Our school dealers keep asking for a small desktop robot arm kit with a gripper and a camera, and I'd like us to make one, about 3,000 a year. Pupils build it on the bench with hand tools. Then they program it to find coloured cubes, 30 mm and up to 30 g, sort them and stack them three high. It should cover the half circle in front of it and pick a cube off the desk 150 mm from its turning axis.

It has to share a desk with a laptop, so keep the footprint within 230 x 150 mm, the height with the arm straight up within 350 mm, and the weight ready to run under 800 g. It mustn't tip over at full stretch. Pupils will press it down with a palm on the shoulder, say 50 N, and the camera will get knocked, say 20 N. The lessons are written for the Raspberry Pi 4 Model B (85 x 56 mm, M2.5 holes on 58 x 49 mm, 40-pin header), so that's the computer. It should run for an hour's lesson at 7.4 V on the 18650 cells our dealers already stock with chargers. The teacher needs a switch that stops every motor, even if the computer is also plugged into the wall.

Without the computer it should cost us no more than 90 dollars to make. We're a small sheet-metal shop with an electronics bench. The press gives 25 tonnes, and there's money for two press tools at most on this job.

## Design

## What a cube asks of each joint

A 30 g cube weighs 0.29 N. To reach the desk 150 mm out, and then the top of a stack, the hand must tilt independently of the arm. That takes four axes: yaw, shoulder, elbow and wrist. The gripper is a fifth drive.

I set the shoulder 95 mm above the desk, the upper arm at 57 mm, the forearm at 62 mm and the grip point 85 mm past the wrist. I estimate 76 g for the upper arm, 39 g for the forearm and 70 g for the hand, with the hand's centre 38 mm from the wrist.

- **Shoulder, level at full stretch:** cube 0.29 N x 204 mm, hand 0.69 N x 157 mm, forearm 0.38 N x 88 mm and a little for the upper arm make 0.22 N m.
- **Elbow, same pose:** 0.29 x 147 + 0.69 x 100 + 0.38 x 31 = 0.12 N m.
- **Elbow or wrist, forearm upright and hand level:** 0.29 x 85 + 0.69 x 38 = 0.05 N m.

## Which servo goes where

Hobby servos turn 180 degrees, which covers the half circle with none to spare, and contain motor, gears and position sensor. Each of the four axes is driven directly.

| Choice | Alternative | Why it loses |
|---|---|---|
| Standard servo at the shoulder, 1.67 N m stall, 0.55 rated | Micro servo, 0.18 N m stall | Needs 0.22 N m |
| Micro servos at elbow and wrist, 0.18 stall, 0.06 rated | Standard servos | Would hold the cube level all day, but add 46 g each and cost more |
| Standard servo for yaw | Micro servo on a turntable bearing | An extra bearing and its seat; the standard servo's two ball bearings carry the arm |
| Elbow servo in the forearm | Elbow servo at the shoulder with a linkage | Moving 14 g back by 57 mm saves only 0.008 N m, for more links and pivots |

The price aim decides the second row. The elbow may hold a cube level for seconds only, so programs should carry it with the forearm upright.

## Boards behind the arm

Stacking the computer and its board under the yaw servo would raise the shoulder by nearly 30 mm and hide the plugs. Instead they stand behind a 70 mm square pedestal, beside the cell box. The plate is 187.5 x 110 mm.

The boards and cells also balance the arm. Sideways is the worst case: the stretched arm and cube tip with about 0.14 N m, while the base, estimated at 4.5 N and 47 mm inside the cups' centres, holds with 0.21 N m. Four 30 mm suction cups add grip.

## Holding shoulder, elbow and wrist from both sides

The shoulder servo has a shaft at each end and lies between the turret's cheeks, 51 mm apart. At elbow and wrist, one fork cheek is screwed to the servo's horn. The other turns on a 3 mm nylon rivet in the forearm's wall, so the servo's plain bushes aren't left with the whole tilting load. One fork design serves both joints.

The forearm is a folded channel, 62 mm between axes, with both micro servos screwed to one wall. Each extra 10 mm would cost the elbow 0.01 N m.

## Two fingers, one servo

A fixed jaw with one moving finger would push the cube sideways. Parallel jaws would hold it flat, but need more links. I use two pivoted fingers whose roots carry meshing teeth, module 2 on an 11-tooth circle, with pivots 22 mm apart.

At about 20 degrees a finger, the gripping edges stand 30 mm apart; at 40 degrees they open to 58 mm. The cube is therefore held on two short lines, not on flat faces, and can tilt if it is gripped off its centre. At rated torque each finger presses with 0.06 / (2 x 0.0425) = 0.7 N. With friction of 0.5 on silicone, two fingers hold 0.7 N against the cube's 0.29 N.

The gripper's horn is 18 mm across. The other finger's teeth reach a 12.6 mm radius and pass the rim by 22 - 12.6 - 9 = 0.4 mm. A 19 mm horn would reach under them and could rub if bending left it high.

## A camera that travels with the hand

A mast would need its own stand, and the arm would hide the cube from it. The camera sits on the wrist, 28 mm above the hand's centreline, looking along the fingers. Whether a program can find the cubes by colour in its 640 x 480 picture is to be tested.

## What we cut, press and buy in

At the same thickness, steel would add about 200 g to the base plate alone (38 cm³ x 5.2 g/cm³) and break the weight limit. Moulded plastic brackets would need a tool each. Most brackets are therefore 1.5 mm 5052-H32 aluminium, bent to a 1.5 mm inside radius. The two press tools go to the bent pieces used more than once.

| Pieces | Material | Process and what it asks |
|---|---|---|
| Pedestal side (4), fork (2) | 5052-H32 | Progressive die; identical pieces |
| Base plate, pedestal cover, camera bracket | 5052-H32 | Laser; flat |
| Turret, servo bracket, forearm, gripper frame | 5052-H32 | Laser and brake; threads cut in jigs where needed |
| Fingers | 6061-T6, 2 mm | Laser, teeth included |
| Tip covers | Silicone | Moulded on a flat core |
| Finger post | Brass C360 | Turned, nickel-plated |
| Expansion board | FR4 | Sockets, headers and switch soldered into drilled holes; converters, fuses and diodes soldered on its top face |

Servos, horns, computer, camera, cells and their box, board and camera posts, cups and fasteners are bought.

## Power and leads

Two cells in series give 7.4 V x 1.8 Ah = 13.3 Wh. Computer and camera take 4.6 W, leaving about 8 W for the servos over an hour.

The expansion board plugs onto the 40-pin header. It feeds the large servos from the cells, the micro servos at 6 V and the computer at 5 V. An ideal diode stops the computer's own supply from reaching the servos, so either slide switch stops every motor. A 4 A slow fuse protects the board, and each servo has a resettable fuse of its own. The converters have their coils built in, so they lie flat among the sockets, beside the fuses and diodes. The resistors that set their voltages, and the small capacitors at their inputs and outputs, are still to be drawn.

Leads run down the back of the arm through ties, with slack at each joint. The gripper's is the longest, so micro servos come with 550 mm leads.

## Building and servicing it

The kit goes together with screws, nuts, push rivets, cable ties and plugs, and the tip covers stretch on. Pupils fit out the plate, then the pedestal with its servo. The turret goes on before the upper arm, which would cover its screws. Forearm and hand follow, then leads and cells. Each servo is centred before its horn goes on. The cell lid slides off rearward, clear of the boards.

## Check against the brief

| Target | Verdict |
|---|---|
| 30 g, 30 mm cubes | Carrying with the forearm upright takes about 0.05 of the rated 0.06 N m at elbow and wrist, a thin margin on estimated masses. To be tested, as is the grip on the cube |
| Pick at 150 mm | Within reach, hand 60 degrees down; the elbow needs 0.09 N m, above its rating, so for seconds only. To be tested; how long the servo bears this has to be asked of its maker, and if that is too short, the elbow needs a stronger one |
| Stack of three | Within reach at 140 mm, no joint bent past 70 degrees; the elbow needs 0.10 N m, again for seconds only. To be tested |
| Half circle | 180 degrees of travel, with none to spare; a horn that sits slightly off centre on its spline costs a few degrees at one end. 25 teeth and four holes give 100 positions, 3.6 degrees apart, so a pupil who picks the straightest loses 1.8 degrees at most. That is 5 mm at 150 mm, where the open fingers leave (58 - 30) / 2 = 14 mm on either side of a cube. To be tested |
| Footprint | Met, 208 x 132 mm over the cups, within 230 x 150 mm |
| Height | Met, 95 + 57 + 62 + 94 = 308 mm of 350 mm |
| Weight | Met, about 700 g against 800 g |
| No tipping | Met at rest, 0.21 against 0.14 N m; fast moves to be tested |
| 50 N on the shoulder | About 43 MPa in the turret's floor if both cheeks share it; one cheek brings 50 x 16.25 / (25 x 1.5² / 6) = 87 MPa at the horn's rim. The floor has no cable slots: a pair beside the horn would raise that to about 175 MPa, around yield. To be tested, as are the yaw servo's bearings, which carry the same load |
| 20 N on the camera | Missed. The bracket holds at 100 MPa, with yield at about 190 MPa, but the knock puts 20 x 0.04 = 0.8 N m on the wrist and, with the wrist bent, up to 20 x 0.102 = 2 N m on the elbow and 20 x 0.159 = 3.2 N m on the shoulder; from the side, at full stretch, it puts 20 x 0.14 = 2.8 N m on the yaw servo. All are above stall. These four servos need an overload clutch that slips just above stall, so that the arm gives way before its gears do. Which servos of these sizes are sold with one, and at what torque it slips, has to be asked, above all for the twin-shaft type; where there is none, a slipping horn has to be designed. Gears and turret to be tested |
| One hour at 7.4 V | To be tested; needs servos below 8 W on average. The box and the sum are for protected cells, 68.5 mm long, of 1.8 Ah; whether the dealers stock these is still to be asked |
| Raspberry Pi 4 | Met, 85 x 56 mm board on M2.5 posts at 58 x 49 mm, with its 40-pin header |
| Motor switch | Provided for in the circuit; to be tested with the computer on its own supply |
| Hand tools | Met, pupils only screw, push, tie, plug and stretch parts together; the expansion board is soldered on our bench |
| Two press tools, 25 t | Two press tools used, besides a small mould for the tip covers; whether there is money for that too is still to be asked. Press force to be confirmed with the dies |
| 3,000 a year | Not shown: 9 laser-cut pieces an arm make 27,000 a year, and our laser and brake hours for them must be worked out |
| 90 dollars | Not costed; micro servos, the shared fork and sheet brackets serve it. Before release, the bought parts, clutches included, and our own work must be priced and added up |

With the power off the arm sags, because no joint has a brake.

The model still shows arm servos without clutches. That holds up release, since the brief asks the arm to take a knock on the camera.

design.py (build123d, millimetres) builds the pieces and their assembly, and ends with product, the parts list, where each made piece names the folder of its shop programs. Its other words: bodies: what moves as one, the first standing still; joins: how the copies of a body hold; joints: a tree, each at 0 in the pose drawn; holds_by: the pair that keeps a setting, or hand, or load; flexible: thin and springy; couples: gears, screws, belts and cables; cables: drawn only; order: each copy with the way it comes from, and how far; show: about six seconds of the product at work; comes_out: pulls right out; in_place: wound, tied or threaded where it sits; yearly: how many are made in a year; spec: the ratings, loads, sizes and flows of such a product; drives: what moves each axis; tools: tool points with their payload. Part 1 of 3:

FILE: design.py
import math

from build123d import *


# ---------------------------------------------------------------- axes and pose
SHOULDER_Z = 95
UPPER_ARM = 57
FOREARM = 62
SHOULDER_ANGLE = -45  # from upright, forward is positive
ELBOW_ANGLE = 90
WRIST_ANGLE = 75
GRIP_ANGLE = 20.5  # each finger, from shut
SWING = 90  # a servo's travel to each side of its centre
GRIP_OPEN = 40

# ---------------------------------------------------------------- sheet and screws
SHEET = 1.5
BEND_R = 1.5  # least inside radius of 5052-H32
BEND = BEND_R + SHEET
SLOT_W = 4  # cable slots
CENTRE_HOLE = 8  # passes the horn's centre screw and its driver
CLEAR = {1.6: 1.8, 2: 2.2, 2.5: 2.7, 3: 3.4, 4: 4.3}
PITCH = {1.6: 0.35, 2: 0.4, 2.5: 0.45, 3: 0.5, 4: 0.7}
HEAD = {1.6: (3, 1.1), 2: (3.7, 1.3), 2.5: (4.5, 1.6), 3: (5, 1.7), 4: (7, 2.2)}  # small pan heads: across, high
SUNK_HEAD = {2: 3.8, 3: 5.5}  # countersunk heads, 90 degrees
NUT_AF, NUT_H = 7, 3.2  # M4
WASHER_D, WASHER_T = 6, 0.5
HORN_PCD = 14  # servo horn pattern: four holes in a cross
CROSS = [(HORN_PCD / 2, 0), (0, HORN_PCD / 2), (-HORN_PCD / 2, 0), (0, -HORN_PCD / 2)]
WEB_PITCH = 10  # four screws in a square join brackets web to web
SQUARE = [(sx * WEB_PITCH / 2, sy * WEB_PITCH / 2) for sx in (1, -1) for sy in (1, -1)]

# ---------------------------------------------------------------- base
CUP_D, CUP_H, CUP_NECK, CUP_RIM = 30, 4.5, 10, 0.8
STUD_HEAD, STUD_L = 7, 6
PLATE_T = 2
PLATE_TOP = CUP_H + PLATE_T
PLATE_FRONT, PLATE_REAR = -36, 151.5
PLATE_EAR, PLATE_WAIST, PLATE_WIDE = 51.3, 44.5, 55  # half widths
PLATE_STEPS = (-25, -16, 44, 59)  # where the ear ends, the waist begins and ends, and the rear begins
FEET = [(side * x, y) for x, y in ((46.3, -31), (51, 147)) for side in (1, -1)]

PEDESTAL, PEDESTAL_Y, PEDESTAL_H = 70, 10, 40
SIDE_W, SIDE_R = 66.6, 3
NOTCH_W, NOTCH_DEPTH, NOTCH_CHAMFER, NOTCH_R = 32, 7, 4.5, 3
TAB_END, TAB_L, TAB_R = 28, 8.8, 4
TAB_HOLE, TAB_INSET = 22.5, 5
RELIEF_W, RELIEF_DEPTH = 1.5, 3.8  # reaches past the bend
COVER_Z = PLATE_TOP + PEDESTAL_H
COVER_TOP = COVER_Z + SHEET
COVER_R = 4
PEDESTAL_HOLES = [(sx * a, PEDESTAL_Y + sy * b) for a, b in ((TAB_HOLE, PEDESTAL / 2 - TAB_INSET), (PEDESTAL / 2 - TAB_INSET, TAB_HOLE)) for sx in (1, -1) for sy in (1, -1)]

# ---------------------------------------------------------------- servos and horns
SERVO_L, SERVO_W, SERVO_AXIS = 40, 20, 10  # standard servo case; the shaft stands SERVO_AXIS from one end
YAW_EARS, YAW_EAR_W, YAW_EAR_T = 54, 18.5, 2.8
YAW_UP, YAW_BOSS = 11.5, 13.5  # case top and collar above the ears' underside
YAW_DOWN = 27
YAW_FIELD, YAW_RIM = 0.6, 1  # the sunken field in the case's top, and the rim round it
YAW_MID = SERVO_L / 2 - SERVO_AXIS
YAW_HOLES = [(x, YAW_MID + y) for x in (5, -5) for y in (24.25, -24.25)]  # standard servo seat, 48.5 x 10
YAW_LEAD_Z = -22
TWIN_W, TWIN_CAP, TWIN_SEAM = 40, 18, 7.3  # twin-shaft servo: over its mounting faces, gear cap's face, seam
BOOT_X, BOOT_L = 12, 6.5
STUB_D, STUB_PLAY = 5, 0.2  # the idle shaft
FLOAT_IN, FLOAT_OUT = 0.7, 0.6  # the idle horn slides on it: back, to enter the turret
CASE_SCREW_INSET = 2.8
MICRO_L, MICRO_W, MICRO_AXIS = 22.4, 12, 5.9
MICRO_EARS, MICRO_EAR_T, MICRO_PITCH, MICRO_EAR_HOLE = 32, 2.4, 27.8, 2.05  # micro servo seat; the M2 screws fill the ears' holes and so place the shaft
MICRO_UP, MICRO_BOSS, MICRO_DOWN = 6.8, 10.3, 15.5
MICRO_MID = MICRO_AXIS - MICRO_L / 2
MICRO_HOLES = (MICRO_MID + MICRO_PITCH / 2, MICRO_MID - MICRO_PITCH / 2)
MICRO_LEAD_Z = -11.5
SEAT_PLAY = 0.3  # a side, round a servo case
BIG_SPLINE = (25, 5.9, 5.4)  # 25T servo spline: teeth, tip and root diameter
SMALL_SPLINE = (21, 4.8, 4.3)  # 21T micro servo spline
SPLINE_PLAY = 0.04
CHIP_ROOM = 0.4  # plain bore under the spline's teeth
HORN_EDGE, HORN_LEAD_IN = 0.5, 0.35
HORN_NOTCH, HORN_NOTCH_R = 1.2, 3  # depth and radius of the four notches in the rim of the shoulder's horns
HORN_FLOOR, HORN_RECESS = 1.8, 0.7  # from the face to the shaft's end; the centre screw's recess, which also takes an ISO 7045 head
BIG_HORN = (20, 2.5, 9, 4.7)  # disc diameter and thickness, hub diameter, whole height
SMALL_HORN = (19, 2.2, 8, 4.4)
GRIP_HORN_D = 18  # the idle finger's teeth pass its rim, at whatever height bending has left them
SMALL_RECESS_D = 4.2
YAW_DISC_T = 3
IDLE_RECESS = 1.4
YAW_HORN_FACE = YAW_BOSS + 0.3 + BIG_HORN[3]
MICRO_HORN_FACE = MICRO_BOSS + 0.3 + SMALL_HORN[3]

# ---------------------------------------------------------------- arm
TURRET_Z = COVER_TOP + YAW_HORN_FACE
TURRET_W, TURRET_FOOT, TURRET_WAIST, TURRET_TOP_R = 54, 36, 25, 12.4
TURRET_AXIS = SHOULDER_Z - TURRET_Z
TURRET_SLOT_L, TURRET_SLOT_Z = 20, 8
TURRET_FLARE = (15, 22.5)  # the floor widens from its waist to the cheeks between these
CHEEK_IN = TURRET_W / 2 - SHEET
TWIN_COLLAR = CHEEK_IN - BIG_HORN[3] - 0.3
STUB_END = CHEEK_IN - IDLE_RECESS + FLOAT_OUT
TURRET_HOLE = 3.2  # close clearance for M3: these screws centre the turret on its horn

FORK_W, FORK_DEPTH, FORK_AXIS = 41, 20, 22.5
FORK_SLOT_L, FORK_SLOT_AT = 9, 12
WEB_SLOT_X, WEB_SLOT_L = 13, 10  # cable slots in the webs
RIVET_HEAD = 6.4
RIVET_D, RIVET_L, RIVET_BARB, RIVET_PLAY = 3, 5.5, 4, 0.2  # nylon push rivet, its legs spread by its pin

BRACKET_PLAY = 0.2  # a side: the servo slides in freely, and its screws spring the cheeks home
BRACKET_W = TWIN_W + 2 * (SHEET + BRACKET_PLAY)
BRACKET_TOP = UPPER_ARM - FORK_AXIS
BRACKET_END, BRACKET_DEPTH, BRACKET_R = 12.5, 20.6, 4
CAP_SCREWS = [(7, 20), (-7, 20), (0, 27)]  # y and z from the shoulder axis
LID_SCREWS = [(7.4, 27), (-7.4, 27)]

SEAT_X = MICRO_HORN_FACE + SHEET - FORK_W / 2  # outer face of the wall that the servo ears lie on
WALL_X = FORK_W / 2 - SHEET - 0.5  # outer face of the lattice wall
FOREARM_BACK, FOREARM_FRONT = 9.8, -6.3
FOREARM_END, WALL_END = 12, 10  # web and lattice wall, beyond each axis
WALL_NOTCH_L, WALL_NOTCH_DEPTH = 18.5, 3.5
WALL_LATTICE = (-5, 5, 6, 18.7)  # y from, y to, z from, z to
WEB_LATTICE = (1.5, 13, 7, 21.5)  # x from, x to, z from, z to
STRUT = 3.6  # measured along the arm
SEAT_WINDOW = (8, 15.5)
LEAD_SLOT_X, LEAD_SLOT_L, LEAD_SLOT_AT = 7.3, 10, 6.6

# ---------------------------------------------------------------- hand
MODULE, TEETH = 2, 11
TIP_RADIUS, ROOT_RADIUS, BACKLASH = 12.6, 9.1, 0.3  # stub teeth; with the centre distance held to 0.18 they keep 0.12 at the root and a contact ratio of 1.08
PIVOT_X, PIVOT_Z = MODULE * TEETH / 2, 39
FINGER_T = 2
FRAME_W, FRAME_TOP, FRAME_END, FRAME_R = 39, 10, 46.5, 9
POST_D, POST_L = 7, 10
JOURNAL_D, JOURNAL_PLAY, END_PLAY = 4.5, 0.06, 0.2  # the idle finger's bearing
SPIGOT_D, SPIGOT_PLAY, SPIGOT_L = 3.5, 0.04, 1.2  # places the post in the top plate, and so the centre distance of the teeth
POST_THREAD, POST_EDGE = 6.5, 0.2  # M2.5 from each end; lead-in
FINGER_TOP = FRAME_TOP - SHEET - POST_L
GRIP_SERVO_Y = FINGER_TOP - FINGER_T - MICRO_HORN_FACE
SHELF_Y = GRIP_SERVO_Y + MICRO_EAR_T  # the shelf's underside
SHELF_LEFT, SHELF_RIGHT, SHELF_END, SHELF_R = -12.3, 23, 47.5, 4.5
SHELF_FLARE = (27, 33)
TIE_SLOT_X, TIE_SLOT_W, TIE_SLOT_L, TIE_SLOT_END = 10, 2.4, 4, 4.6
TIP_WALL = 0.6
TIP_GRIP = 0.4  # the cover is stretched over the finger
TIP_HOLE, TIP_HOLE_AT, TIP_BEAD = 4, (-3, 43), 0.6  # two beads in the cover catch in this hole
JAW = TIP_WALL - PIVOT_X  # the gripping edge, from the pivot
BLADE_BACK = [(11, 22), (6.4, 40), (-6.2, 54)]
BLADE_NOSE = [(-8.9, 54.2), (JAW, 51.9)]
BLADE_THROAT = [(JAW, 41.5), (-4.9, 23), (-7.9, 8.8)]
TIP_SEAT = Pos(0, 36.3, FINGER_T / 2) * Rot(0, 0, 28)  # the mouth of the tip cover, on the finger

CAMERA_Y, CAMERA_PITCH = 28, 24
CAMERA_BOARD = (29, 28, 1)
CAMERA_HOLES = [(sx * CAMERA_PITCH / 2, sy * CAMERA_PITCH / 2) for sx in (1, -1) for sy in (1, -1)]
LOBE_R, CAMERA_SIDE, CAMERA_WINDOW = 3.5, 24, 17
CAMERA_POST_D, CAMERA_POST_L = 3.2, 8
MOUNT_Z = FORK_AXIS - 2 * SHEET  # back of the camera bracket
CAMERA_Z = MOUNT_Z + SHEET + CAMERA_POST_L
LENS_BASE, LENS_BASE_H, LENS_EAR = 14, 3.6, 9  # M12 x 0.5 lens holder
LENS_RIBS_H, LENS_NECK_D, LENS_FLANGE_D, LENS_FLANGE_Z, LENS_HEAD_D, LENS_H = 12.5, 12, 17, 19.5, 14.8, 23
LENS_SCREWS = [(LENS_EAR, 0), (-LENS_EAR, 0)]
GLASS_D = 12.4
CAMERA_SOCKET_Y = -9.5

# ---------------------------------------------------------------- boards and cells
PI_L, PI_W, PI_T, PI_R = 85, 56, 1.5, 3  # Raspberry Pi 4 Model B
PI_CORNER = (52, 57.5)
PI_HOLES = [(u, v) for u in (3.5, 61.5) for v in (3.5, 52.5)]  # Raspberry Pi pattern, 58 x 49
GPIO_AT, PIN_PITCH = (32.5, 52.5), 2.54  # 40-pin HAT header
PIN, GPIO_BASE, GPIO_H = 0.64, 2.5, 8.5
USB_V, USB_FACE, USB_BODY, USB_MOUTHS = (9, 27), 87, (17.4, 13.4, 16), (4, 12.4)
USB_MOUTH = (12.1, 4.6)  # USB-A
USB_LEGS = [(x, side * (USB_BODY[1] / 2 - 0.2)) for x in (-6, -12) for side in (1, -1)]
NETWORK_V, POWER_U, VIDEO_U, AUDIO_U, EDGE_V = 45.75, 11.2, (26, 39.5), 54, -1.3
RIBBONS_AT, PROCESSOR_AT, MEMORY_AT, RADIO_AT, CARD_AT = ((4, 28), (46.5, 11.5)), (29.25, 32.5), (45, 32.5), (12, 42), (5.5, 28)
LOWER_POST, UPPER_POST, POST_AF, POST_STUD = 10, 12, 5, 6
HAT_L, HAT_T = 65, 1.6
TERMINAL_AT, SWITCH_AT = (12, 4.6), (27, 4.4)
TERMINAL_PITCH, SWITCH_PITCH, SWITCH_TRAVEL, KNOB = 5, 4.7, 4.4, 4
PORTS = {n: (58, 13.3 + (n - 1) * PIN_PITCH) for n in range(1, 7)}  # PWM servo ports
USED_PORTS = (1, 3, 4, 5, 6)
SOCKET_PITCH = 2.5
I2C_SOCKETS = [(5.2, v, -90) for v in (19, 31, 43)]
SENSOR_SOCKETS = [(14, 23, 0), (39, 45, 0)]
BUS_SOCKETS = [(23.5, 20, 90), (29.5, 20, 90), (48.8, 8, 0)]
FAN_AT, FAN_PITCH = (55.6, 3.8), 1.25
SPARE_HEADERS = [(45.5, 21 + k * PIN_PITCH) for k in range(3)]
BUZZER_AT, BUZZER_PITCH, CAPACITOR_AT = (58.5, 44), 4, (35, 29.5)
CONVERTERS_AT, IDEAL_DIODE_AT, POLE_DIODE_AT = ((14, 33), (24, 33)), (24, 42), (15, 16.5)
FUSE_AT, BUS_FUSE_AT = (15, 12), (36.5, 18)
SERVO_FUSES_AT = [(42 + 4.5 * k, 33) for k in range(len(USED_PORTS))]
PLUG_H, PLUG_GRIP = 14, 0.04
TIE_W, TIE_T = 2.5, 0.9  # cable ties
TIE_LOOPS = {"Hand tie": (8.4, 4.6), "Cable tie": (7.2, 4.6), "Arm tie": (3.8, 10), "Post tie": (5.9, 10.4)}  # inside, as drawn tight
TIE_X, TIE_Z = sum(WEB_LATTICE[:2]) / 2, sum(WEB_LATTICE[2:]) / 2  # the struts of the forearm's web
SLEEVE_D, SLEEVE_BORE, SLEEVE_L = 3.8, 3, 4  # guards a lead in its slot
POST_TIE_Z = 6  # the tie that takes the pull off the plugs
LEAD_D, USB_D, WIRE_D = 1.2, 2.5, 1.8  # flat servo lead, camera lead, supply wire

BOX_L, BOX_W, BOX_H, BOX_AT = 91.5, 41.6, 22, (-25.4, 103.25)
BOX_FLOOR, BOX_WALL, BOX_END = 2, 1.2, 2
BOX_SWITCH_ROOM, BOX_SWITCH = 14, (12, 5, 5.5)
BOX_SCREWS = (-25, 15)
LID_SEAM, LID_L = 0.25, BOX_L - BOX_END
LID_PLAY, LID_RAIL = 0.1, 0.9  # the lid slides off rearward, on two rails that hook under the floor's edges
CLICK_R, CLICK_H, CLICK_AT = 2, 0.45, (BOX_L / 2 - 3, 5.5)  # a shallow bead in each skirt keeps it shut: radius, height, y and z
CELL_D, CELL_L, CELL_X = 18.5, 68.5, 9.4  # 18650 cells with a protection board at the foot
CONTACT_T, CONTACT_W = 0.5, 10
BAY_FRONT, BAY_REAR = BOX_END - BOX_L / 2, BOX_L / 2 - BOX_SWITCH_ROOM
SPRING_L = BAY_REAR - BAY_FRONT - 2 * CONTACT_T - CELL_L
CELL_Z = BOX_FLOOR + CELL_D / 2
BOX_KNOB_Z, BOX_LEAD_X, BOX_LEAD_Z = 14.5, 14, 14

UP = (Align.CENTER, Align.CENTER, Align.MIN)
DOWN = (Align.CENTER, Align.CENTER, Align.MAX)
STANDING = (Align.CENTER, Align.MIN)


def at(point, axis, x_dir=None):
    return Plane(point, x_dir=x_dir, z_dir=axis).location


def channel(plane, width, height):
    """Section of a bent U: the web's outer face lies on the plane's x axis, the legs rise along its y."""
    with BuildSketch(plane) as section:
        RectangleRounded(width, height + 2 * BEND, BEND, align=STANDING)
        with Locations((0, SHEET)):
            RectangleRounded(width - 2 * SHEET, height + BEND, BEND_R, align=STANDING, mode=Mode.SUBTRACT)
        Rectangle(width, height, align=STANDING, mode=Mode.INTERSECT)
    return section.sketch


def rounded(plane, corners):
    """A polygon of (x, y, radius) corners."""
    with BuildSketch(plane) as outline:
        with BuildLine():
            Polyline(*[corner[:2] for corner in corners], close=True)
        make_face()
        for x, y, radius in corners:
            if radius:
                fillet(outline.vertices().sort_by_distance((x, y, 0))[0], radius)
    return outline.sketch


def both_sides(half):
    return half + [(-x, y, radius) for x, y, radius in reversed(half)]


def serration(spline, play=0.0):
    teeth, tip, root = spline
    return [(((root if k % 2 else tip) - play) / 2 * math.cos(k * math.pi / teeth), ((root if k % 2 else tip) - play) / 2 * math.sin(k * math.pi / teeth)) for k in range(2 * teeth)]


def seam(plane, length, width):
    """The joint line between two parts of a servo case."""
    with BuildSketch(plane) as ring:
        Rectangle(length + 2, width + 2)
        RectangleRounded(length - 0.4, width - 0.4, 1, mode=Mode.SUBTRACT)
    return ring.sketch


def on_plate(u, v):
    return PI_CORNER[0] - v, PI_CORNER[1] + u


# ================================================================ made pieces
def make_base_plate():
    ear_end, waist_start, waist_end, rear_start = PLATE_STEPS
    with BuildPart() as plate:
        extrude(rounded(Plane.XY, both_sides([(PLATE_EAR, PLATE_FRONT, 5), (PLATE_EAR, ear_end, 5), (PLATE_WAIST, waist_start, 5), (PLATE_WAIST, waist_end, 3),
                                              (PLATE_WIDE, rear_start, 3), (PLATE_WIDE, PLATE_REAR, 4)])), amount=PLATE_T, dir=(0, 0, 1))
        with Locations(*FEET):
            Hole(CLEAR[4] / 2)
        with Locations(*PEDESTAL_HOLES):
            Hole(CLEAR[3] / 2)
        with Locations(*[on_plate(*hole) for hole in PI_HOLES]):
            Hole(CLEAR[2.5] / 2)
        with Locations(*[(BOX_AT[0], BOX_AT[1] + y) for y in BOX_SCREWS]):  # M3 for the cell box
            Hole(3 / 2)
    return plate.part


def make_pedestal_side():
    """The outer face lies on y = 0 and the four tabs point to +y."""
    middle, inner = PEDESTAL_H / 2, NOTCH_W / 2
    wall = Plane.XZ.shift_origin((0, 0, middle))
    with BuildPart() as side:
        extrude(channel(Plane((0, 0, middle), x_dir=(0, 0, -1), z_dir=(1, 0, 0)), PEDESTAL_H, TAB_L), amount=TAB_END, both=True)
        with BuildSketch():
            with Locations(((TAB_END + inner) / 2, 0), (-(TAB_END + inner) / 2, 0)):
                RectangleRounded(TAB_END - inner, 2 * TAB_L, TAB_R)
            Rectangle(2 * TAB_END, 2 * BEND)
        extrude(amount=PEDESTAL_H, mode=Mode.INTERSECT)
        with BuildSketch(wall):
            RectangleRounded(SIDE_W, PEDESTAL_H, SIDE_R)
            Rectangle(2 * TAB_END, PEDESTAL_H, mode=Mode.SUBTRACT)
            with GridLocations(2 * TAB_END + RELIEF_W, PEDESTAL_H, 2, 2):
                SlotOverall(2 * RELIEF_DEPTH, RELIEF_W, rotation=90, mode=Mode.SUBTRACT)
        extrude(amount=-SHEET)
        for end in (1, -1):  # cable notches
            notch = both_sides([(inner, end * (middle + 1), 0), (inner, end * (middle - BEND), 0), (inner - NOTCH_CHAMFER, end * (middle - NOTCH_DEPTH), NOTCH_R)])
            extrude(rounded(wall, notch), amount=TAB_L, both=True, mode=Mode.SUBTRACT)
        with Locations((TAB_HOLE, TAB_INSET), (-TAB_HOLE, TAB_INSET)):  # M3
            Hole(3 / 2)
    return side.part


def make_pedestal_cover():
    with BuildPart() as cover:
        with BuildSketch():
            with Locations((0, PEDESTAL_Y)):
                RectangleRounded(PEDESTAL, PEDESTAL, COVER_R)
            with Locations((0, YAW_MID)):  # standard servo window
                RectangleRounded(SERVO_W + 2 * SEAT_PLAY, SERVO_L + 2 * SEAT_PLAY, 1, mode=Mode.SUBTRACT)
        extrude(amount=SHEET)
        with Locations(*PEDESTAL_HOLES):
            Hole(CLEAR[3] / 2)
        with Locations(*YAW_HOLES):
            Hole(CLEAR[4] / 2)
    return cover.part


def make_turret():
    foot, rise = TURRET_FOOT / 2, TURRET_AXIS - BEND
    lean = math.acos(TURRET_TOP_R / math.hypot(foot, rise)) - math.atan2(rise, foot)
    touch = (TURRET_TOP_R * math.cos(lean), TURRET_AXIS + TURRET_TOP_R * math.sin(lean))
    with BuildPart() as turret:
        extrude(channel(Plane.XZ, TURRET_W, TURRET_AXIS + TURRET_TOP_R + 1), amount=foot, both=True)
        with BuildSketch(Plane.YZ):
            with BuildLine():
                Polyline(touch, (foot, BEND), (foot, 0), (-foot, 0), (-foot, BEND), (-touch[0], touch[1]))
                ThreePointArc((-touch[0], touch[1]), (0, TURRET_AXIS + TURRET_TOP_R), touch)
            make_face()
            with Locations((0, TURRET_SLOT_Z)):
                SlotOverall(TURRET_SLOT_L, SLOT_W, mode=Mode.SUBTRACT)
            with Locations((0, TURRET_AXIS)):
                Circle(CENTRE_HOLE / 2, mode=Mode.SUBTRACT)
                with Locations(*CROSS):
                    Circle(CLEAR[2] / 2, mode=Mode.SUBTRACT)
        extrude(amount=TURRET_W, both=True, mode=Mode.INTERSECT)
        for end in (1, -1):
            waist = both_sides([(TURRET_FLARE[1], end * (foot + 1), 0), (TURRET_FLARE[1], end * foot, 0), (TURRET_FLARE[0], end * TURRET_WAIST / 2, 3)])
            extrude(rounded(Plane.XY, waist), amount=SHEET, dir=(0, 0, 1), mode=Mode.SUBTRACT)
        with BuildSketch():
            Circle(CENTRE_HOLE / 2)
            with Locations(*CROSS):
                Circle(TURRET_HOLE / 2)
        extrude(amount=SHEET, mode=Mode.SUBTRACT)
    return turret.part


def web_holes(screw_hole):
    """The pattern by which brackets are screwed web to web, while the jig's pilot stands in the centre hole"""
    with BuildSketch() as holes:
        Circle(CENTRE_HOLE / 2)
        with Locations(*SQUARE):
            Circle(screw_hole / 2)
    return holes.sketch


def make_servo_bracket():
    """The web's outer face lies on z = 0; the cheeks rise along +z, toward the shoulder axis."""
    height = BRACKET_TOP - BRACKET_END
    with BuildPart() as bracket:
        extrude(channel(Plane.XZ, BRACKET_W, height), amount=BRACKET_DEPTH / 2, both=True)
        with BuildSketch(Plane.YZ):
            RectangleRounded(BRACKET_DEPTH, 2 * height, BRACKET_R)
            with Locations(*[(y, BRACKET_TOP - z) for y, z in CAP_SCREWS + LID_SCREWS]):
                Circle(CLEAR[2] / 2, mode=Mode.SUBTRACT)
        extrude(amount=BRACKET_W, both=True, mode=Mode.INTERSECT)
        extrude(web_holes(2), amount=SHEET, mode=Mode.SUBTRACT)  # M2
        with BuildSketch():
            with Locations((WEB_SLOT_X, 0), (-WEB_SLOT_X, 0)):
                SlotOverall(WEB_SLOT_L, SLOT_W, rotation=90)
        extrude(amount=SHEET, mode=Mode.SUBTRACT)
    return bracket.part


def make_fork():
    """The web's outer face lies on z = 0; the horn cheek is at -x, the rivet cheek at +x."""
    with BuildPart() as fork:
        extrude(channel(Plane.XZ, FORK_W, FORK_AXIS + FORK_DEPTH), amount=FORK_DEPTH / 2, both=True)
        with BuildSketch(Plane.YZ):
            SlotCenterToCenter(2 * FORK_AXIS, FORK_DEPTH, rotation=90)
        extrude(amount=FORK_W, both=True, mode=Mode.INTERSECT)
        with BuildSketch(Plane.YZ):
            with Locations((0, FORK_AXIS)):
                Circle(CENTRE_HOLE / 2)
                with Locations(*CROSS):
                    Circle(CLEAR[2] / 2)
        extrude(amount=-FORK_W, mode=Mode.SUBTRACT)
        with BuildSketch(Plane.YZ):
            with Locations((0, FORK_AXIS)):
                Circle((RIVET_D + RIVET_PLAY) / 2)
            with Locations((0, FORK_AXIS - FORK_SLOT_AT)):
                SlotOverall(FORK_SLOT_L, SLOT_W, rotation=90)
        extrude(amount=FORK_W, mode=Mode.SUBTRACT)
        extrude(web_holes(CLEAR[2]), amount=SHEET, mode=Mode.SUBTRACT)
        with BuildSketch():
            with Locations((WEB_SLOT_X, 0), (-WEB_SLOT_X, 0)):
                SlotOverall(WEB_SLOT_L, SLOT_W, rotation=90)
        extrude(amount=SHEET, mode=Mode.SUBTRACT)
    return fork.part


FOREARM_SCREWS = [z for hole in MICRO_HOLES for z in (-hole, FOREARM + hole)]


def make_forearm():
    """The elbow axis is x; the web is at the back, +y."""
    half, depth = FOREARM / 2, FOREARM_BACK - FOREARM_FRONT
    wall_plane, seat_plane = Plane.YZ.offset(WALL_X), Plane.YZ.offset(SEAT_X)
    web_plane = Plane.XZ.offset(-FOREARM_BACK)
    with BuildPart() as arm:
        section = Plane(((SEAT_X + WALL_X) / 2, FOREARM_BACK, half), x_dir=(-1, 0, 0), z_dir=(0, 0, 1))
        extrude(channel(section, WALL_X - SEAT_X, depth), amount=half + FOREARM_END, both=True)
        notch = [(FOREARM_FRONT - 1, half - WALL_NOTCH_L / 2 - 1, 0), (FOREARM_FRONT + WALL_NOTCH_DEPTH, half - WALL_NOTCH_L / 2 + WALL_NOTCH_DEPTH, 1)]
        extrude(rounded(wall_plane, notch + [(y, FOREARM - z, r) for y, z, r in reversed(notch)]), amount=BEND, both=True, mode=Mode.SUBTRACT)
        with BuildSketch(seat_plane):
            with Locations((0, half)):
                RectangleRounded(*SEAT_WINDOW, 1)
            with Locations(*[(0, z) for z in FOREARM_SCREWS]):  # M2
                Circle(2 / 2)
        extrude(amount=SHEET, mode=Mode.SUBTRACT)
        for start, way in ((0, 1), (FOREARM, -1)):
            def here(corners):
                return [(a, start + way * z, r) for a, z, r in corners]

            near, far = -MICRO_AXIS - SEAT_PLAY, MICRO_L - MICRO_AXIS + SEAT_PLAY
            bay = [(SEAT_X - 1, near, 0), (SEAT_X + BEND + 0.8, near, 0.7), (SEAT_X + BEND + 0.8, far, 0.7), (SEAT_X - 1, far, 0)]
            extrude(rounded(web_plane, here(bay)), amount=depth, both=True, mode=Mode.SUBTRACT)
            corner = [(WALL_X + 1, -WALL_END, 0), (WALL_X - BEND - 0.8, -WALL_END, 0), (WALL_X - BEND - 2.8, -FOREARM_END, 0), (WALL_X + 1, -FOREARM_END, 0)]
            extrude(rounded(web_plane, here(corner)), amount=depth, both=True, mode=Mode.SUBTRACT)
            with BuildSketch(wall_plane):  # the wall's front corner turns inside the fork
                with Locations((FOREARM_FRONT, start - way * WALL_END)):
                    Rectangle(12, 12)
                with Locations((FOREARM_FRONT + 6, start - way * (WALL_END - 6))):
                    Circle(6, mode=Mode.SUBTRACT)
                with Locations((0, start)):
                    Circle((RIVET_D + RIVET_PLAY) / 2)
            extrude(amount=-SHEET, mode=Mode.SUBTRACT)
            for plane, (a, b, low, high) in ((wall_plane, WALL_LATTICE), (web_plane, WEB_LATTICE)):
                slope = (high - low - STRUT) / (b - a - 1)
                for triangle in ([(a, high), (b - 1, high), (a, high - slope * (b - a - 1))], [(b, low), (a + 1, low), (b, low + slope * (b - a - 1))]):
                    extrude(rounded(plane, here([(*point, 0.4) for point in triangle])), amount=SHEET, both=True, mode=Mode.SUBTRACT)
            with BuildSketch(web_plane):
                with Locations((LEAD_SLOT_X, start - way * LEAD_SLOT_AT)):
                    SlotOverall(LEAD_SLOT_L, SLOT_W)
            extrude(amount=SHEET, mode=Mode.SUBTRACT)
    return arm.part


GRIP_SERVO_SCREWS = [PIVOT_X + hole for hole in MICRO_HOLES]


def make_gripper_frame():
    """The web's outer face lies on z = 0; the top plate is at +y, the servo shelf at -y."""
    half, pivot = FRAME_W / 2, PIVOT_Z - FORK_AXIS
    top_end, shelf_end, flare_from, flare_to = (z - FORK_AXIS for z in (FRAME_END, SHELF_END, *SHELF_FLARE))
    top_plane, shelf_plane = Plane.XZ.offset(-FRAME_TOP), Plane.XZ.offset(-SHELF_Y)
    with BuildPart() as frame:
        extrude(channel(Plane.YZ.shift_origin((0, (FRAME_TOP + SHELF_Y) / 2, 0)), FRAME_TOP - SHELF_Y, BEND), amount=half, both=True)
        extrude(rounded(top_plane, both_sides([(half, BEND, 0), (half, top_end, FRAME_R)])), amount=SHEET, dir=(0, -1, 0))
        extrude(rounded(shelf_plane, [(half, BEND, 0), (half, flare_from, 2), (SHELF_RIGHT, flare_to, 2), (SHELF_RIGHT, shelf_end, SHELF_R), (SHELF_LEFT, shelf_end, SHELF_R),
                                      (SHELF_LEFT, flare_to, 2), (-half, flare_from, 2), (-half, BEND, 0)]), amount=SHEET, dir=(0, 1, 0))
        with BuildSketch(top_plane):
            with Locations((PIVOT_X, pivot)):
                Circle(CENTRE_HOLE / 2)
            with Locations((-PIVOT_X, pivot)):  # reamed for the post's spigot
                Circle(SPIGOT_D / 2)
            with Locations((TIE_SLOT_X, 0), (-TIE_SLOT_X, 0)):  # cable tie slots through the bend
                RectangleRounded(TIE_SLOT_W, 2 * TIE_SLOT_END, 0.3)
        extrude(amount=TIE_SLOT_L, mode=Mode.SUBTRACT)
        with BuildSketch(shelf_plane):
            with Locations((PIVOT_X + MICRO_MID, pivot)):  # micro servo window
                RectangleRounded(MICRO_L + 2 * SEAT_PLAY, MICRO_W + 2 * SEAT_PLAY, 0.8)
            with Locations(*[(x, pivot) for x in GRIP_SERVO_SCREWS]):  # M2
                Circle(2 / 2)
        extrude(amount=-SHEET, mode=Mode.SUBTRACT)
        extrude(web_holes(2), amount=SHEET, mode=Mode.SUBTRACT)  # M2
    return frame.part


def make_camera_bracket():
    lobes = [(x, CAMERA_Y + y) for x, y in CAMERA_HOLES]
    low, high = -FORK_DEPTH / 2, CAMERA_Y + CAMERA_SIDE / 2
    with BuildPart() as bracket:
        with BuildSketch() as outline:
            with Locations((0, low)):  # the tongue lies inside the wrist fork
                RectangleRounded(CAMERA_SIDE, high - low, 3, align=STANDING)
            with Locations(*lobes):
                Circle(LOBE_R)
            fillet([v for v in outline.vertices() if v.Y > 0 and (abs(abs(v.X) - CAMERA_SIDE / 2) < 0.01 or abs(v.Y - high) < 0.01 and abs(v.X) < CAMERA_SIDE / 2)], 7)
            with Locations((0, CAMERA_Y)):
                Circle(CAMERA_WINDOW / 2, mode=Mode.SUBTRACT)
            with Locations(*lobes):
                Circle(CLEAR[2] / 2, mode=Mode.SUBTRACT)
        extrude(amount=SHEET)
        extrude(web_holes(CLEAR[2]), amount=SHEET, mode=Mode.SUBTRACT)
        with Locations(*[at((x, y, 0), (0, 0, -1)) for x, y in SQUARE]):  # the screws' cones seat the camera square to the gripper frame
            CounterSinkHole(CLEAR[2] / 2, SUNK_HEAD[2] / 2, counter_sink_angle=90)
    return bracket.part


def blade():
    """A finger without its teeth, shut; the pivot is the origin and the other finger lies at -x."""
    with BuildSketch() as face:
        with BuildLine():
            Polyline(BLADE_THROAT[-1], (-7, 5), (0, 0), (BLADE_BACK[0][0], 0.5), BLADE_BACK[0])
            ThreePointArc(*BLADE_BACK)
            ThreePointArc(BLADE_BACK[-1], *BLADE_NOSE)
            Line(BLADE_NOSE[-1], BLADE_THROAT[0])
            ThreePointArc(*BLADE_THROAT)
        make_face()
    return face.sketch


def tooth():
    """One 20 degree stub tooth along +x, its involute flanks as arcs."""
    pressure, pitch_r = math.radians(20), MODULE * TEETH / 2
    base_r = pitch_r * math.cos(pressure)

    def flank(radius, side):
        roll = math.acos(min(base_r / radius, 1))
        angle = (math.pi * MODULE - BACKLASH) / (4 * pitch_r) + math.tan(pressure) - pressure - math.tan(roll) + roll
        return radius * math.cos(angle), side * radius * math.sin(angle)

    with BuildSketch() as face:
        with BuildLine():
            for side in (1, -1):
                Polyline((0, 0), flank(base_r, side))
                ThreePointArc(flank(base_r, side), flank((base_r + TIP_RADIUS) / 2, side), flank(TIP_RADIUS, side))
            Line(flank(TIP_RADIUS, 1), flank(TIP_RADIUS, -1))
        make_face()
    return face.sketch


def finger_outline(first_tooth, count):
    with BuildSketch() as outline:
        add(blade())
        Circle(ROOT_RADIUS)
        with PolarLocations(0, count, first_tooth, count * 360 / TEETH):
            add(tooth())
        with Locations(TIP_HOLE_AT):
            Circle(TIP_HOLE / 2, mode=Mode.SUBTRACT)
    return outline.sketch


def make_drive_finger():
    with BuildPart() as finger:
        extrude(finger_outline(180, 6), amount=FINGER_T, dir=(0, 0, 1))
        with Locations(CROSS[0], CROSS[3]):  # more metal behind the screws that lie between teeth
            Cylinder(CLEAR[2] / 2 + FINGER_T, FINGER_T, align=UP)
        Hole(5 / 2)
        with Locations(*CROSS):
            Hole(CLEAR[2] / 2)
    return finger.part


def make_idle_finger():
    with BuildPart() as finger:
        extrude(finger_outline(180 - 180 / TEETH, 7), amount=FINGER_T, dir=(0, 0, 1))
        Hole(JOURNAL_D / 2)
    return finger.part


def make_tip_cover():
    """The mouth lies on y = 0, and the finger goes in along +y."""
    with BuildSketch() as tip:
        add(TIP_SEAT.inverse() * Pos(0, 0, FINGER_T / 2) * blade())
    with BuildPart() as cover:
        with BuildSketch():
            add(tip.sketch)
            offset(amount=TIP_WALL)
            Rectangle(40, 40, align=STANDING, mode=Mode.INTERSECT)
        extrude(amount=FINGER_T / 2 + TIP_WALL, both=True)
        fillet([edge for face in cover.faces().filter_by(Axis.Z) for edge in face.edges() if edge.center().Y > 0.1], 0.5)
        with BuildSketch():
            add(tip.sketch)
            offset(amount=-TIP_GRIP / 2)
        extrude(amount=(FINGER_T - TIP_GRIP) / 2, both=True, mode=Mode.SUBTRACT)
        bead = (TIP_SEAT.inverse() * Pos(*TIP_HOLE_AT, FINGER_T / 2)).position
        with Locations(*[at((bead.X, bead.Y, side * (FINGER_T - TIP_GRIP) / 2), (0, 0, -side)) for side in (1, -1)]):
            Cone(TIP_HOLE / 2 - 0.1, TIP_HOLE / 2 - 0.4, TIP_BEAD, align=UP)
    return cover.part


def make_finger_post():
    """The finger's shoulder lies on z = 0; the journal points to -z, the spigot to +z."""
    journal, spigot = (JOURNAL_D - JOURNAL_PLAY) / 2, (SPIGOT_D - SPIGOT_PLAY) / 2
    foot, top = -FINGER_T - END_PLAY, POST_L + SPIGOT_L
    with BuildPart() as post:
        with BuildSketch(Plane.XZ):
            Polygon((0, foot), (journal - POST_EDGE, foot), (journal, foot + POST_EDGE), (journal, 0), (POST_D / 2, 0), (POST_D / 2, POST_L),
                    (spigot, POST_L), (spigot, top - POST_EDGE), (spigot - POST_EDGE, top), (0, top), align=None)
        revolve(axis=Axis.Z)
        Hole((2.5 - PITCH[2.5]) / 2)
        with Locations(at((0, 0, top), (0, 0, 1)), at((0, 0, foot), (0, 0, -1))):  # M2.5
            Hole(2.5 / 2, POST_THREAD)
    return post.part


def pin_row(count, pitch):
    return [((k - (count - 1) / 2) * pitch, 0) for k in range(count)]


GPIO_PINS = [(u, v) for u, _ in pin_row(20, PIN_PITCH) for v in (-PIN_PITCH / 2, PIN_PITCH / 2)]
BOARD_PINS = {  # the parts that stand through the expansion board: places, pins, hole
    "Board socket": ([(*GPIO_AT, 0)], GPIO_PINS, 1),
    "Terminal": ([(*TERMINAL_AT, 0)], pin_row(2, TERMINAL_PITCH), 1.3),
    "Power switch": ([(*SWITCH_AT, 0)], pin_row(3, SWITCH_PITCH), 1.6),
    "Pin header": ([(*place, 0) for place in (*PORTS.values(), *SPARE_HEADERS)], pin_row(3, PIN_PITCH), 1),
    "I2C socket": (I2C_SOCKETS, pin_row(4, SOCKET_PITCH), 1),
    "Sensor socket": (SENSOR_SOCKETS, pin_row(4, SOCKET_PITCH), 1),
    "Bus socket": (BUS_SOCKETS, pin_row(3, SOCKET_PITCH), 1),
    "Fan socket": ([(*FAN_AT, 90)], pin_row(2, FAN_PITCH), 0.5),
    "Buzzer": ([(*BUZZER_AT, 0)], pin_row(2, BUZZER_PITCH), 0.9),
}


def make_expansion_board():
    with BuildPart() as board:
        with BuildSketch():
            RectangleRounded(HAT_L, PI_W, PI_R, align=Align.MIN)  # Raspberry Pi HAT outline
            with Locations(*PI_HOLES):
                Circle(CLEAR[2.5] / 2, mode=Mode.SUBTRACT)
            for places, pins, hole in BOARD_PINS.values():
                with Locations(*[Pos(u, v) * Rot(0, 0, turn) * Pos(*pin) for u, v, turn in places for pin in pins]):
                    Circle(hole / 2, mode=Mode.SUBTRACT)
        extrude(amount=HAT_T)
    return board.part


# ================================================================ bought pieces: servos
def case_screw_recess(across):
    """The room round the head of a screw that holds a servo's case together, under z = 0."""
    with BuildPart() as recess:
        Cylinder(across / 2, 0.4 * across, align=DOWN)
        with Locations((0, 0, -0.1 * across)):
            Cylinder(0.42 * across, across, align=DOWN, mode=Mode.SUBTRACT)
        Box(0.5 * across, 0.12 * across, 0.3 * across, align=DOWN)
        Box(0.12 * across, 0.5 * across, 0.3 * across, align=DOWN)
    return recess.part


def make_yaw_servo_case():
    """The ears' underside lies on z = 0, the output on the z axis, the longer end at +y."""
    front, rear = -SERVO_AXIS, SERVO_L - SERVO_AXIS
    with BuildPart() as case:
        with BuildSketch(Plane.YZ):
            Polygon((front, -YAW_DOWN), (rear, -YAW_DOWN), (rear, YAW_UP - 4), (rear - 3, YAW_UP - 4), (rear - 6.5, YAW_UP), (front + 1.5, YAW_UP), (front, YAW_UP - 4), align=None)
        extrude(amount=SERVO_W / 2, both=True)
        with BuildSketch(Plane.XZ):
            Polygon((-SERVO_W / 2, -YAW_DOWN), (SERVO_W / 2, -YAW_DOWN), (SERVO_W / 2, YAW_UP - 1), (SERVO_W / 2 - 1, YAW_UP), (1 - SERVO_W / 2, YAW_UP), (-SERVO_W / 2, YAW_UP - 1), align=None)
        extrude(amount=SERVO_L, both=True, mode=Mode.INTERSECT)
        with BuildSketch():
            with Locations((0, YAW_MID)):
                RectangleRounded(SERVO_W, SERVO_L, 1)
        extrude(amount=YAW_DOWN, both=True, mode=Mode.INTERSECT)
        with BuildSketch() as ears:
            with Locations((0, YAW_MID)):
                Rectangle(YAW_EAR_W, YAW_EARS)
            chamfer(ears.vertices(), 1.5)
            with Locations(*YAW_HOLES):
                Circle(CLEAR[4] / 2, mode=Mode.SUBTRACT)
        extrude(amount=YAW_EAR_T)
        with Locations((0, front + 1.5 + YAW_RIM, YAW_UP)):  # sunken field, open to the rear
            Box(SERVO_W - 2 - 2 * YAW_RIM, SERVO_L, YAW_FIELD, align=(Align.CENTER, Align.MIN, Align.MAX), mode=Mode.SUBTRACT)
        with BuildSketch(Plane.XY.offset(YAW_UP - YAW_FIELD)):  # ribbed bearing collar and the cover of the last gear pin
            Circle(5.5)
            with PolarLocations(5.5, 30):
                Circle(0.3, mode=Mode.SUBTRACT)
            with Locations((0, 11.5)):
                Circle(5.2)
        extrude(amount=YAW_BOSS - YAW_UP + YAW_FIELD)
        with Locations((0, 0, YAW_UP - YAW_FIELD)):
            Cylinder(7.7, YAW_FIELD + 0.8, align=UP)
        with Locations((0, 0, YAW_BOSS)):
            Hole(BIG_SPLINE[1] / 2 + 0.05, 8)
        for z in (-2.5, 4 - YAW_DOWN):
            extrude(seam(Plane((0, YAW_MID, z)), SERVO_W, SERVO_L), amount=-0.25, mode=Mode.SUBTRACT)
        with Locations(at((0, YAW_MID, -YAW_DOWN), (0, 0, -1), (1, 0, 0))):
            with GridLocations(SERVO_W - 2 * CASE_SCREW_INSET, SERVO_L - 2 * CASE_SCREW_INSET, 2, 2):
                add(case_screw_recess(3), mode=Mode.SUBTRACT)
        with Locations((0, front, YAW_LEAD_Z)):  # the lead's exit
            Box(4.6, 3, 2, mode=Mode.SUBTRACT)
    return case.part


def output_shaft(spline, length, screw):
    """A servo's output: its end lies on z = 0."""
    with BuildPart() as shaft:
        Cylinder(spline[2] / 2 - 0.1, length, align=DOWN)
        with BuildSketch(Plane.XY.offset(-CHIP_ROOM - 0.1)):
            Polygon(*serration(spline, SPLINE_PLAY), align=None)
        extrude(amount=-2.7)
        with Locations((0, 0, -CHIP_ROOM - 2.8)):
            Cylinder(spline[1] / 2, length - CHIP_ROOM - 2.8, align=DOWN)
        Hole(screw / 2, length - 1.5)
    return shaft.part


YAW_SHAFT_L = YAW_HORN_FACE - HORN_FLOOR - YAW_BOSS + 8
TWIN_SHAFT_L = CHEEK_IN - HORN_FLOOR - TWIN_COLLAR + 8
MICRO_SHAFT_L = MICRO_HORN_FACE - HORN_FLOOR - MICRO_BOSS + 4


def make_yaw_servo_output():
    return output_shaft(BIG_SPLINE, YAW_SHAFT_L, 3)


def make_shoulder_servo_output():
    return output_shaft(BIG_SPLINE, TWIN_SHAFT_L, 2.5)


def make_micro_servo_output():
    return output_shaft(SMALL_SPLINE, MICRO_SHAFT_L, 2)


def make_shoulder_servo_case():
    """The shafts lie on the x axis, the driving one at -x; the longer end is at +z."""
    with BuildPart() as case:
        with BuildSketch(Plane.YZ.offset(-TWIN_CAP)):
            with Locations((0, YAW_MID)):
                RectangleRounded(SERVO_W, SERVO_L, 1.6)
        extrude(amount=TWIN_CAP + TWIN_W / 2)
        chamfer(case.faces().sort_by(Axis.X)[-1].edges(), 1.2)
        fillet(case.faces().sort_by(Axis.X)[0].edges(), 0.6)
        with BuildSketch(Plane.YZ.offset(-TWIN_CAP)):  # mounting pad on the gear cap
            with Locations((0, BRACKET_END)):
                RectangleRounded(SERVO_W - 1.6, SERVO_L - SERVO_AXIS - BRACKET_END - 0.8, 2, align=STANDING)
        extrude(amount=TWIN_CAP - TWIN_W / 2)
        chamfer(case.faces().sort_by(Axis.X)[0].edges(), 0.6)  # leads into the bracket
        with Locations(*[at((TWIN_W / 2, side * (SERVO_W / 2 - CASE_SCREW_INSET), CASE_SCREW_INSET - SERVO_AXIS), (1, 0, 0)) for side in (1, -1)]):
            add(case_screw_recess(3), mode=Mode.SUBTRACT)
        with Locations(at((0, 0, 0), (-1, 0, 0))):
            Cylinder(6.5, TWIN_COLLAR, align=UP)
        with Locations(at((-TWIN_COLLAR, 0, 0), (-1, 0, 0))):
            Hole(BIG_SPLINE[1] / 2 + 0.05, 8)
        with Locations(at((0, 0, 0), (1, 0, 0))):  # the idle shaft
            Cylinder(5, TWIN_COLLAR, align=UP)
            Cylinder(STUB_D / 2, STUB_END, align=UP)
        chamfer(case.faces().sort_by(Axis.X)[-1].edges(), 0.3)
        with Locations(at((STUB_END, 0, 0), (1, 0, 0)), *[at((TWIN_W / 2, y, z), (1, 0, 0)) for y, z in LID_SCREWS], *[at((-TWIN_W / 2, y, z), (-1, 0, 0)) for y, z in CAP_SCREWS]):
            Hole(2 / 2, 7)
        for x in (-TWIN_SEAM, TWIN_CAP):
            extrude(seam(Plane.YZ.offset(x).shift_origin((x, 0, YAW_MID)), SERVO_W, SERVO_L), amount=0.25, mode=Mode.SUBTRACT)
        with Locations((BOOT_X, 0, -SERVO_AXIS)):  # the lead's boot
            Box(6, 8, 1, align=DOWN)
            Box(4.2, 6, BOOT_L, align=DOWN)
        chamfer(case.faces().sort_by(Axis.Z)[0].edges(), 0.8)
    return case.part


def make_micro_servo_case():
    """The ears' underside lies on z = 0, the output on the z axis, the longer end at -x."""
    with BuildPart() as case:
        with BuildSketch(Plane.XY.offset(-MICRO_DOWN)):
            with Locations((MICRO_MID, 0)):
                RectangleRounded(MICRO_L, MICRO_W, 0.8)
        extrude(amount=MICRO_DOWN + MICRO_UP)
        fillet(case.faces().sort_by(Axis.Z)[0].edges(), 0.6)
        with BuildSketch():
            with Locations((MICRO_MID, 0)):
                RectangleRounded(MICRO_EARS, MICRO_W - 0.4, 1)
            with Locations(*[(x, 0) for x in MICRO_HOLES]):
                Circle(MICRO_EAR_HOLE / 2, mode=Mode.SUBTRACT)
        extrude(amount=MICRO_EAR_T)
        with Locations((0, 0, MICRO_UP)):
            Cylinder(MICRO_AXIS - 0.2, MICRO_BOSS - MICRO_UP, align=UP)
            with Locations((-6.3, 0)):
                Cylinder(2.7, MICRO_BOSS - MICRO_UP, align=UP)
        with Locations((0, 0, MICRO_BOSS)):
            Hole(SMALL_SPLINE[1] / 2 + 0.05, 4)
        for z in (-1.5, 2.5 - MICRO_DOWN):
            extrude(seam(Plane((MICRO_MID, 0, z)), MICRO_L, MICRO_W), amount=-0.2, mode=Mode.SUBTRACT)
        with Locations(at((MICRO_MID, 0, -MICRO_DOWN), (0, 0, -1), (1, 0, 0))):
            with GridLocations(MICRO_L - 3.6, MICRO_W - 3.6, 2, 2):
                add(case_screw_recess(2.2), mode=Mode.SUBTRACT)
        with Locations((MICRO_AXIS, 0, MICRO_LEAD_Z)):  # the lead's exit
            Box(3, 3.8, 1.4, mode=Mode.SUBTRACT)
    return case.part


def disc_horn(sizes, spline, floor_hole, recess, screw, notched=False):
    """The face lies on z = 0; the hub points to -z. Without a spline it runs on the idle shaft."""
    disc_d, disc_t, hub_d, height = sizes
    with BuildPart() as horn:
        Cylinder(disc_d / 2, disc_t, align=DOWN)
        chamfer(horn.edges().filter_by(GeomType.CIRCLE), HORN_EDGE)
        Cylinder(hub_d / 2, height, align=DOWN)
        chamfer(horn.faces().sort_by(Axis.Z)[0].edges(), HORN_EDGE)
        CounterBoreHole(floor_hole / 2, recess[0] / 2, recess[1], height)
        if spline:
            with Locations((0, 0, -HORN_FLOOR)):
                Cylinder(spline[2] / 2, height, align=DOWN, mode=Mode.SUBTRACT)
        chamfer(horn.faces().sort_by(Axis.Z)[0].inner_wires()[0].edges(), HORN_LEAD_IN)
        with Locations(*CROSS):
            Hole(screw / 2)
        if spline:
            with BuildSketch(Plane.XY.offset(-height)):
                Polygon(*serration(spline), align=None)
            extrude(amount=height - HORN_FLOOR - CHIP_ROOM, mode=Mode.SUBTRACT)
        if notched:
            with PolarLocations(disc_d / 2 - HORN_NOTCH + HORN_NOTCH_R, 4, 45):
                Hole(HORN_NOTCH_R)
    return horn.part

def make_yaw_horn():
    return disc_horn((BIG_HORN[0], YAW_DISC_T, *BIG_HORN[2:]), BIG_SPLINE, CLEAR[3], (6.2, HORN_RECESS), 3)


def make_shoulder_horn():
    return disc_horn(BIG_HORN, BIG_SPLINE, CLEAR[2.5], (5.2, HORN_RECESS), 2, notched=True)


def make_idle_horn():
    return disc_horn((*BIG_HORN[:3], CHEEK_IN - TWIN_COLLAR - FLOAT_IN), None, STUB_D + STUB_PLAY, (WASHER_D + 0.5, IDLE_RECESS), 2, notched=True)


def make_small_horn():
    return disc_horn(SMALL_HORN, SMALL_SPLINE, CLEAR[2], (SMALL_RECESS_D, HORN_RECESS), 2)


def make_gripper_horn():
    return disc_horn((GRIP_HORN_D, *SMALL_HORN[1:]), SMALL_SPLINE, CLEAR[2], (SMALL_RECESS_D, HORN_RECESS), 2)


# ================================================================ bought pieces: fasteners and feet
def make_screw(d, length):
    across, high = HEAD[d]
    with BuildPart() as screw:
        Cylinder(across / 2, high, align=UP)
        fillet(screw.faces().sort_by(Axis.Z)[-1].edges(), 0.65 * high)
        Cylinder(d / 2, length, align=DOWN)
        chamfer(screw.faces().sort_by(Axis.Z)[0].edges(), 0.12 * d)
        with Locations((0, 0, high)):  # cross recess
            Box(0.5 * across, 0.13 * across, 0.65 * high, align=DOWN, mode=Mode.SUBTRACT)
            Box(0.13 * across, 0.5 * across, 0.65 * high, align=DOWN, mode=Mode.SUBTRACT)
    return screw.part


def make_countersunk_screw(d, length):
    across = SUNK_HEAD[d]
    with BuildPart() as screw:
        with BuildSketch(Plane.XZ):
            Polygon((0, -length), (0.4 * d, -length), (d / 2, 0.1 * d - length), (d / 2, (d - across) / 2), (across / 2, 0), (0, 0), align=None)
        revolve(axis=Axis.Z)
        Box(0.5 * across, 0.13 * across, 0.2 * across, align=DOWN, mode=Mode.SUBTRACT)
        Box(0.13 * across, 0.5 * across, 0.2 * across, align=DOWN, mode=Mode.SUBTRACT)
    return screw.part


def make_pivot_screw():
    """The face of its captive washer lies on z = 0."""
    with BuildPart() as screw:
        with Locations((0, 0, WASHER_T)):
            add(make_screw(2.5, 6))
        Cylinder(WASHER_D / 2, WASHER_T, align=UP)
    return screw.part


def make_nut():
    with BuildPart() as nut:
        with BuildSketch():
            RegularPolygon(NUT_AF / 2, 6, major_radius=False)
        extrude(amount=NUT_H)
        with BuildSketch(Plane.XZ):
            Polygon((4 / 2, 0), (0.49 * NUT_AF, 0), (0.6 * NUT_AF, 0.15 * NUT_H), (0.6 * NUT_AF, 0.85 * NUT_H), (0.49 * NUT_AF, NUT_H), (4 / 2, NUT_H), align=None)
        revolve(axis=Axis.Z, mode=Mode.INTERSECT)
    return nut.part


def make_cap_nut():
    with BuildPart() as nut:
        add(make_nut())
        with BuildSketch(Plane.XZ):
            with BuildLine():
                Polyline((0, 8), (0, 4.8), (2, 4.8), (2, 3.2), (3.3, 3.2), (3.3, 4.7))
                RadiusArc((3.3, 4.7), (0, 8), -3.3)
            make_face()
        revolve(axis=Axis.Z)
    return nut.part


def make_washer():
    with BuildPart() as washer:
        Cylinder(WASHER_D / 2, WASHER_T, align=UP)
        Hole(CLEAR[2.5] / 2)
    return washer.part


def make_pivot_rivet():
    """The forearm's wall lies under z = 0; the fork turns on the shank, and the legs are spread behind the wall."""
    head, grip = FORK_W / 2 - WALL_X + 0.1, SHEET + 0.05
    with BuildPart() as rivet:
        with BuildSketch(Plane.XZ):
            with BuildLine():
                Polyline((0, head + 1), (0, head - RIVET_L), (1.2, head - RIVET_L), (RIVET_BARB / 2, -grip - 0.4), (RIVET_BARB / 2, -grip), (RIVET_D / 2, -grip),
                         (RIVET_D / 2, head), (RIVET_HEAD / 2, head), (RIVET_HEAD / 2, head + 0.4))
                RadiusArc((RIVET_HEAD / 2, head + 0.4), (0, head + 1), -8.9)
            make_face()
        revolve(axis=Axis.Z)
        Box(1.2, RIVET_HEAD, RIVET_L, align=DOWN, mode=Mode.SUBTRACT)
    return rivet.part


def make_lead_sleeve():
    with BuildPart() as sleeve:
        Cylinder(SLEEVE_D / 2, SLEEVE_L)
        Hole(SLEEVE_BORE / 2)
    return sleeve.part


def make_cable_tie(width, height):
    """It bears on y = 0, and the leads lie toward +y."""
    with BuildPart() as tie:
        with BuildSketch():
            with Locations((0, height / 2)):
                RectangleRounded(width + 2 * TIE_T, height + 2 * TIE_T, 2 * TIE_T)
                RectangleRounded(width, height, TIE_T, mode=Mode.SUBTRACT)
        extrude(amount=TIE_W / 2, both=True)
        with Locations((-width / 2 - 2.1, height - 1.2)):  # the ratchet's head
            Box(3.4, 3.4, 4.4)
    return tie.part


def make_suction_cup():
    rim, neck = CUP_D / 2, CUP_NECK / 2
    with BuildPart() as cup:
        with BuildSketch(Plane.XZ):
            with BuildLine():
                Polyline((rim - 1, 0), (rim, 0), (rim, CUP_RIM))
                RadiusArc((rim, CUP_RIM), (neck, CUP_H - 1), -45)
                Polyline((neck, CUP_H - 1), (neck, CUP_H), (2, CUP_H), (2, CUP_H - 1), (STUD_HEAD / 2, CUP_H - 1), (STUD_HEAD / 2, CUP_H - 2), (0, CUP_H - 2), (0, 1.5))
                RadiusArc((0, 1.5), (rim - 1, 0), 66)
            make_face()
        revolve(axis=Axis.Z)
    return cup.part


def make_cup_stud():
    with BuildPart() as stud:
        with Locations((0, 0, CUP_H - 2)):
            Cylinder(STUD_HEAD / 2, 1, align=UP)
            Cylinder(4 / 2, 2 + STUD_L, align=UP)
        chamfer(stud.faces().sort_by(Axis.Z)[-1].edges(), 0.4)
    return stud.part


def make_lower_post():
    with BuildPart() as post:
        with BuildSketch():
            RegularPolygon(POST_AF / 2, 6, major_radius=False)
            Circle(2.5 / 2, mode=Mode.SUBTRACT)
        extrude(amount=LOWER_POST)
    return post.part


def make_upper_post():
    with BuildPart() as post:
        with BuildSketch():
            RegularPolygon(POST_AF / 2, 6, major_radius=False)
        extrude(amount=UPPER_POST)
        Cylinder(2.5 / 2, POST_STUD, align=DOWN)
        with Locations((0, 0, UPPER_POST)):
            Hole(2.5 / 2, POST_STUD + 1)
    return post.part


def make_camera_post():
    with BuildPart() as post:
        Cylinder(CAMERA_POST_D / 2, CAMERA_POST_L, align=UP)
        Hole(2 / 2)
    return post.part


# ================================================================ bought pieces: camera
def make_camera_board():
    with BuildPart() as board:
        with BuildSketch():
            RectangleRounded(*CAMERA_BOARD[:2], 0.6)
            with Locations(*CAMERA_HOLES):
                Circle(CLEAR[2] / 2, mode=Mode.SUBTRACT)
            with Locations(*LENS_SCREWS):
                Circle(CLEAR[1.6] / 2, mode=Mode.SUBTRACT)
        extrude(amount=CAMERA_BOARD[2])
        with Locations((0, 0, CAMERA_BOARD[2])):  # image sensor
            Box(5, 5, 0.9, align=UP)
        with Locations((0, CAMERA_SOCKET_Y)):  # keyed socket of the USB lead
            Box(9, 4.5, 4.6, align=DOWN)
        with Locations((0, CAMERA_SOCKET_Y + 0.75, -2.5)):
            Box(7, 3, 2.8, mode=Mode.SUBTRACT)
    return board.part


def make_camera_lens():
    with BuildPart() as lens:
        with BuildSketch():
            Rectangle(LENS_BASE, LENS_BASE)
            SlotCenterToCenter(2 * LENS_EAR, 3.6)
            with Locations(*LENS_SCREWS):
                Circle(1.6 / 2, mode=Mode.SUBTRACT)
        extrude(amount=LENS_BASE_H)
        with BuildSketch(Plane.XY.offset(LENS_BASE_H)):
            Circle(LENS_BASE / 2 - 0.05)
            with PolarLocations(LENS_BASE / 2, 20):
                Circle(0.55, mode=Mode.SUBTRACT)
        extrude(amount=LENS_RIBS_H - LENS_BASE_H)
        with BuildSketch(Plane.XZ):
            Polygon((0, LENS_RIBS_H), (LENS_NECK_D / 2, LENS_RIBS_H), (LENS_NECK_D / 2, LENS_FLANGE_Z), (LENS_FLANGE_D / 2, LENS_FLANGE_Z), (LENS_FLANGE_D / 2, LENS_FLANGE_Z + 0.7),
                    (LENS_HEAD_D / 2, LENS_FLANGE_Z + 0.7), (LENS_HEAD_D / 2, LENS_H - 0.4), (LENS_HEAD_D / 2 - 0.4, LENS_H), (GLASS_D / 2, LENS_H), (GLASS_D / 2, LENS_H - 1.5), (0, LENS_H - 1.5), align=None)
        revolve(axis=Axis.Z)
        Hole(9 / 2)  # the light's way to the sensor
    return lens.part


def make_camera_glass():
    with BuildPart() as glass:
        with BuildSketch(Plane.XZ):
            with BuildLine():
                Polyline((0, 0.6), (0, -1.5), (GLASS_D / 2, -1.5), (GLASS_D / 2, -0.4))
                RadiusArc((GLASS_D / 2, -0.4), (0, 0.6), -19.8)
            make_face()
        revolve(axis=Axis.Z)
    return glass.part
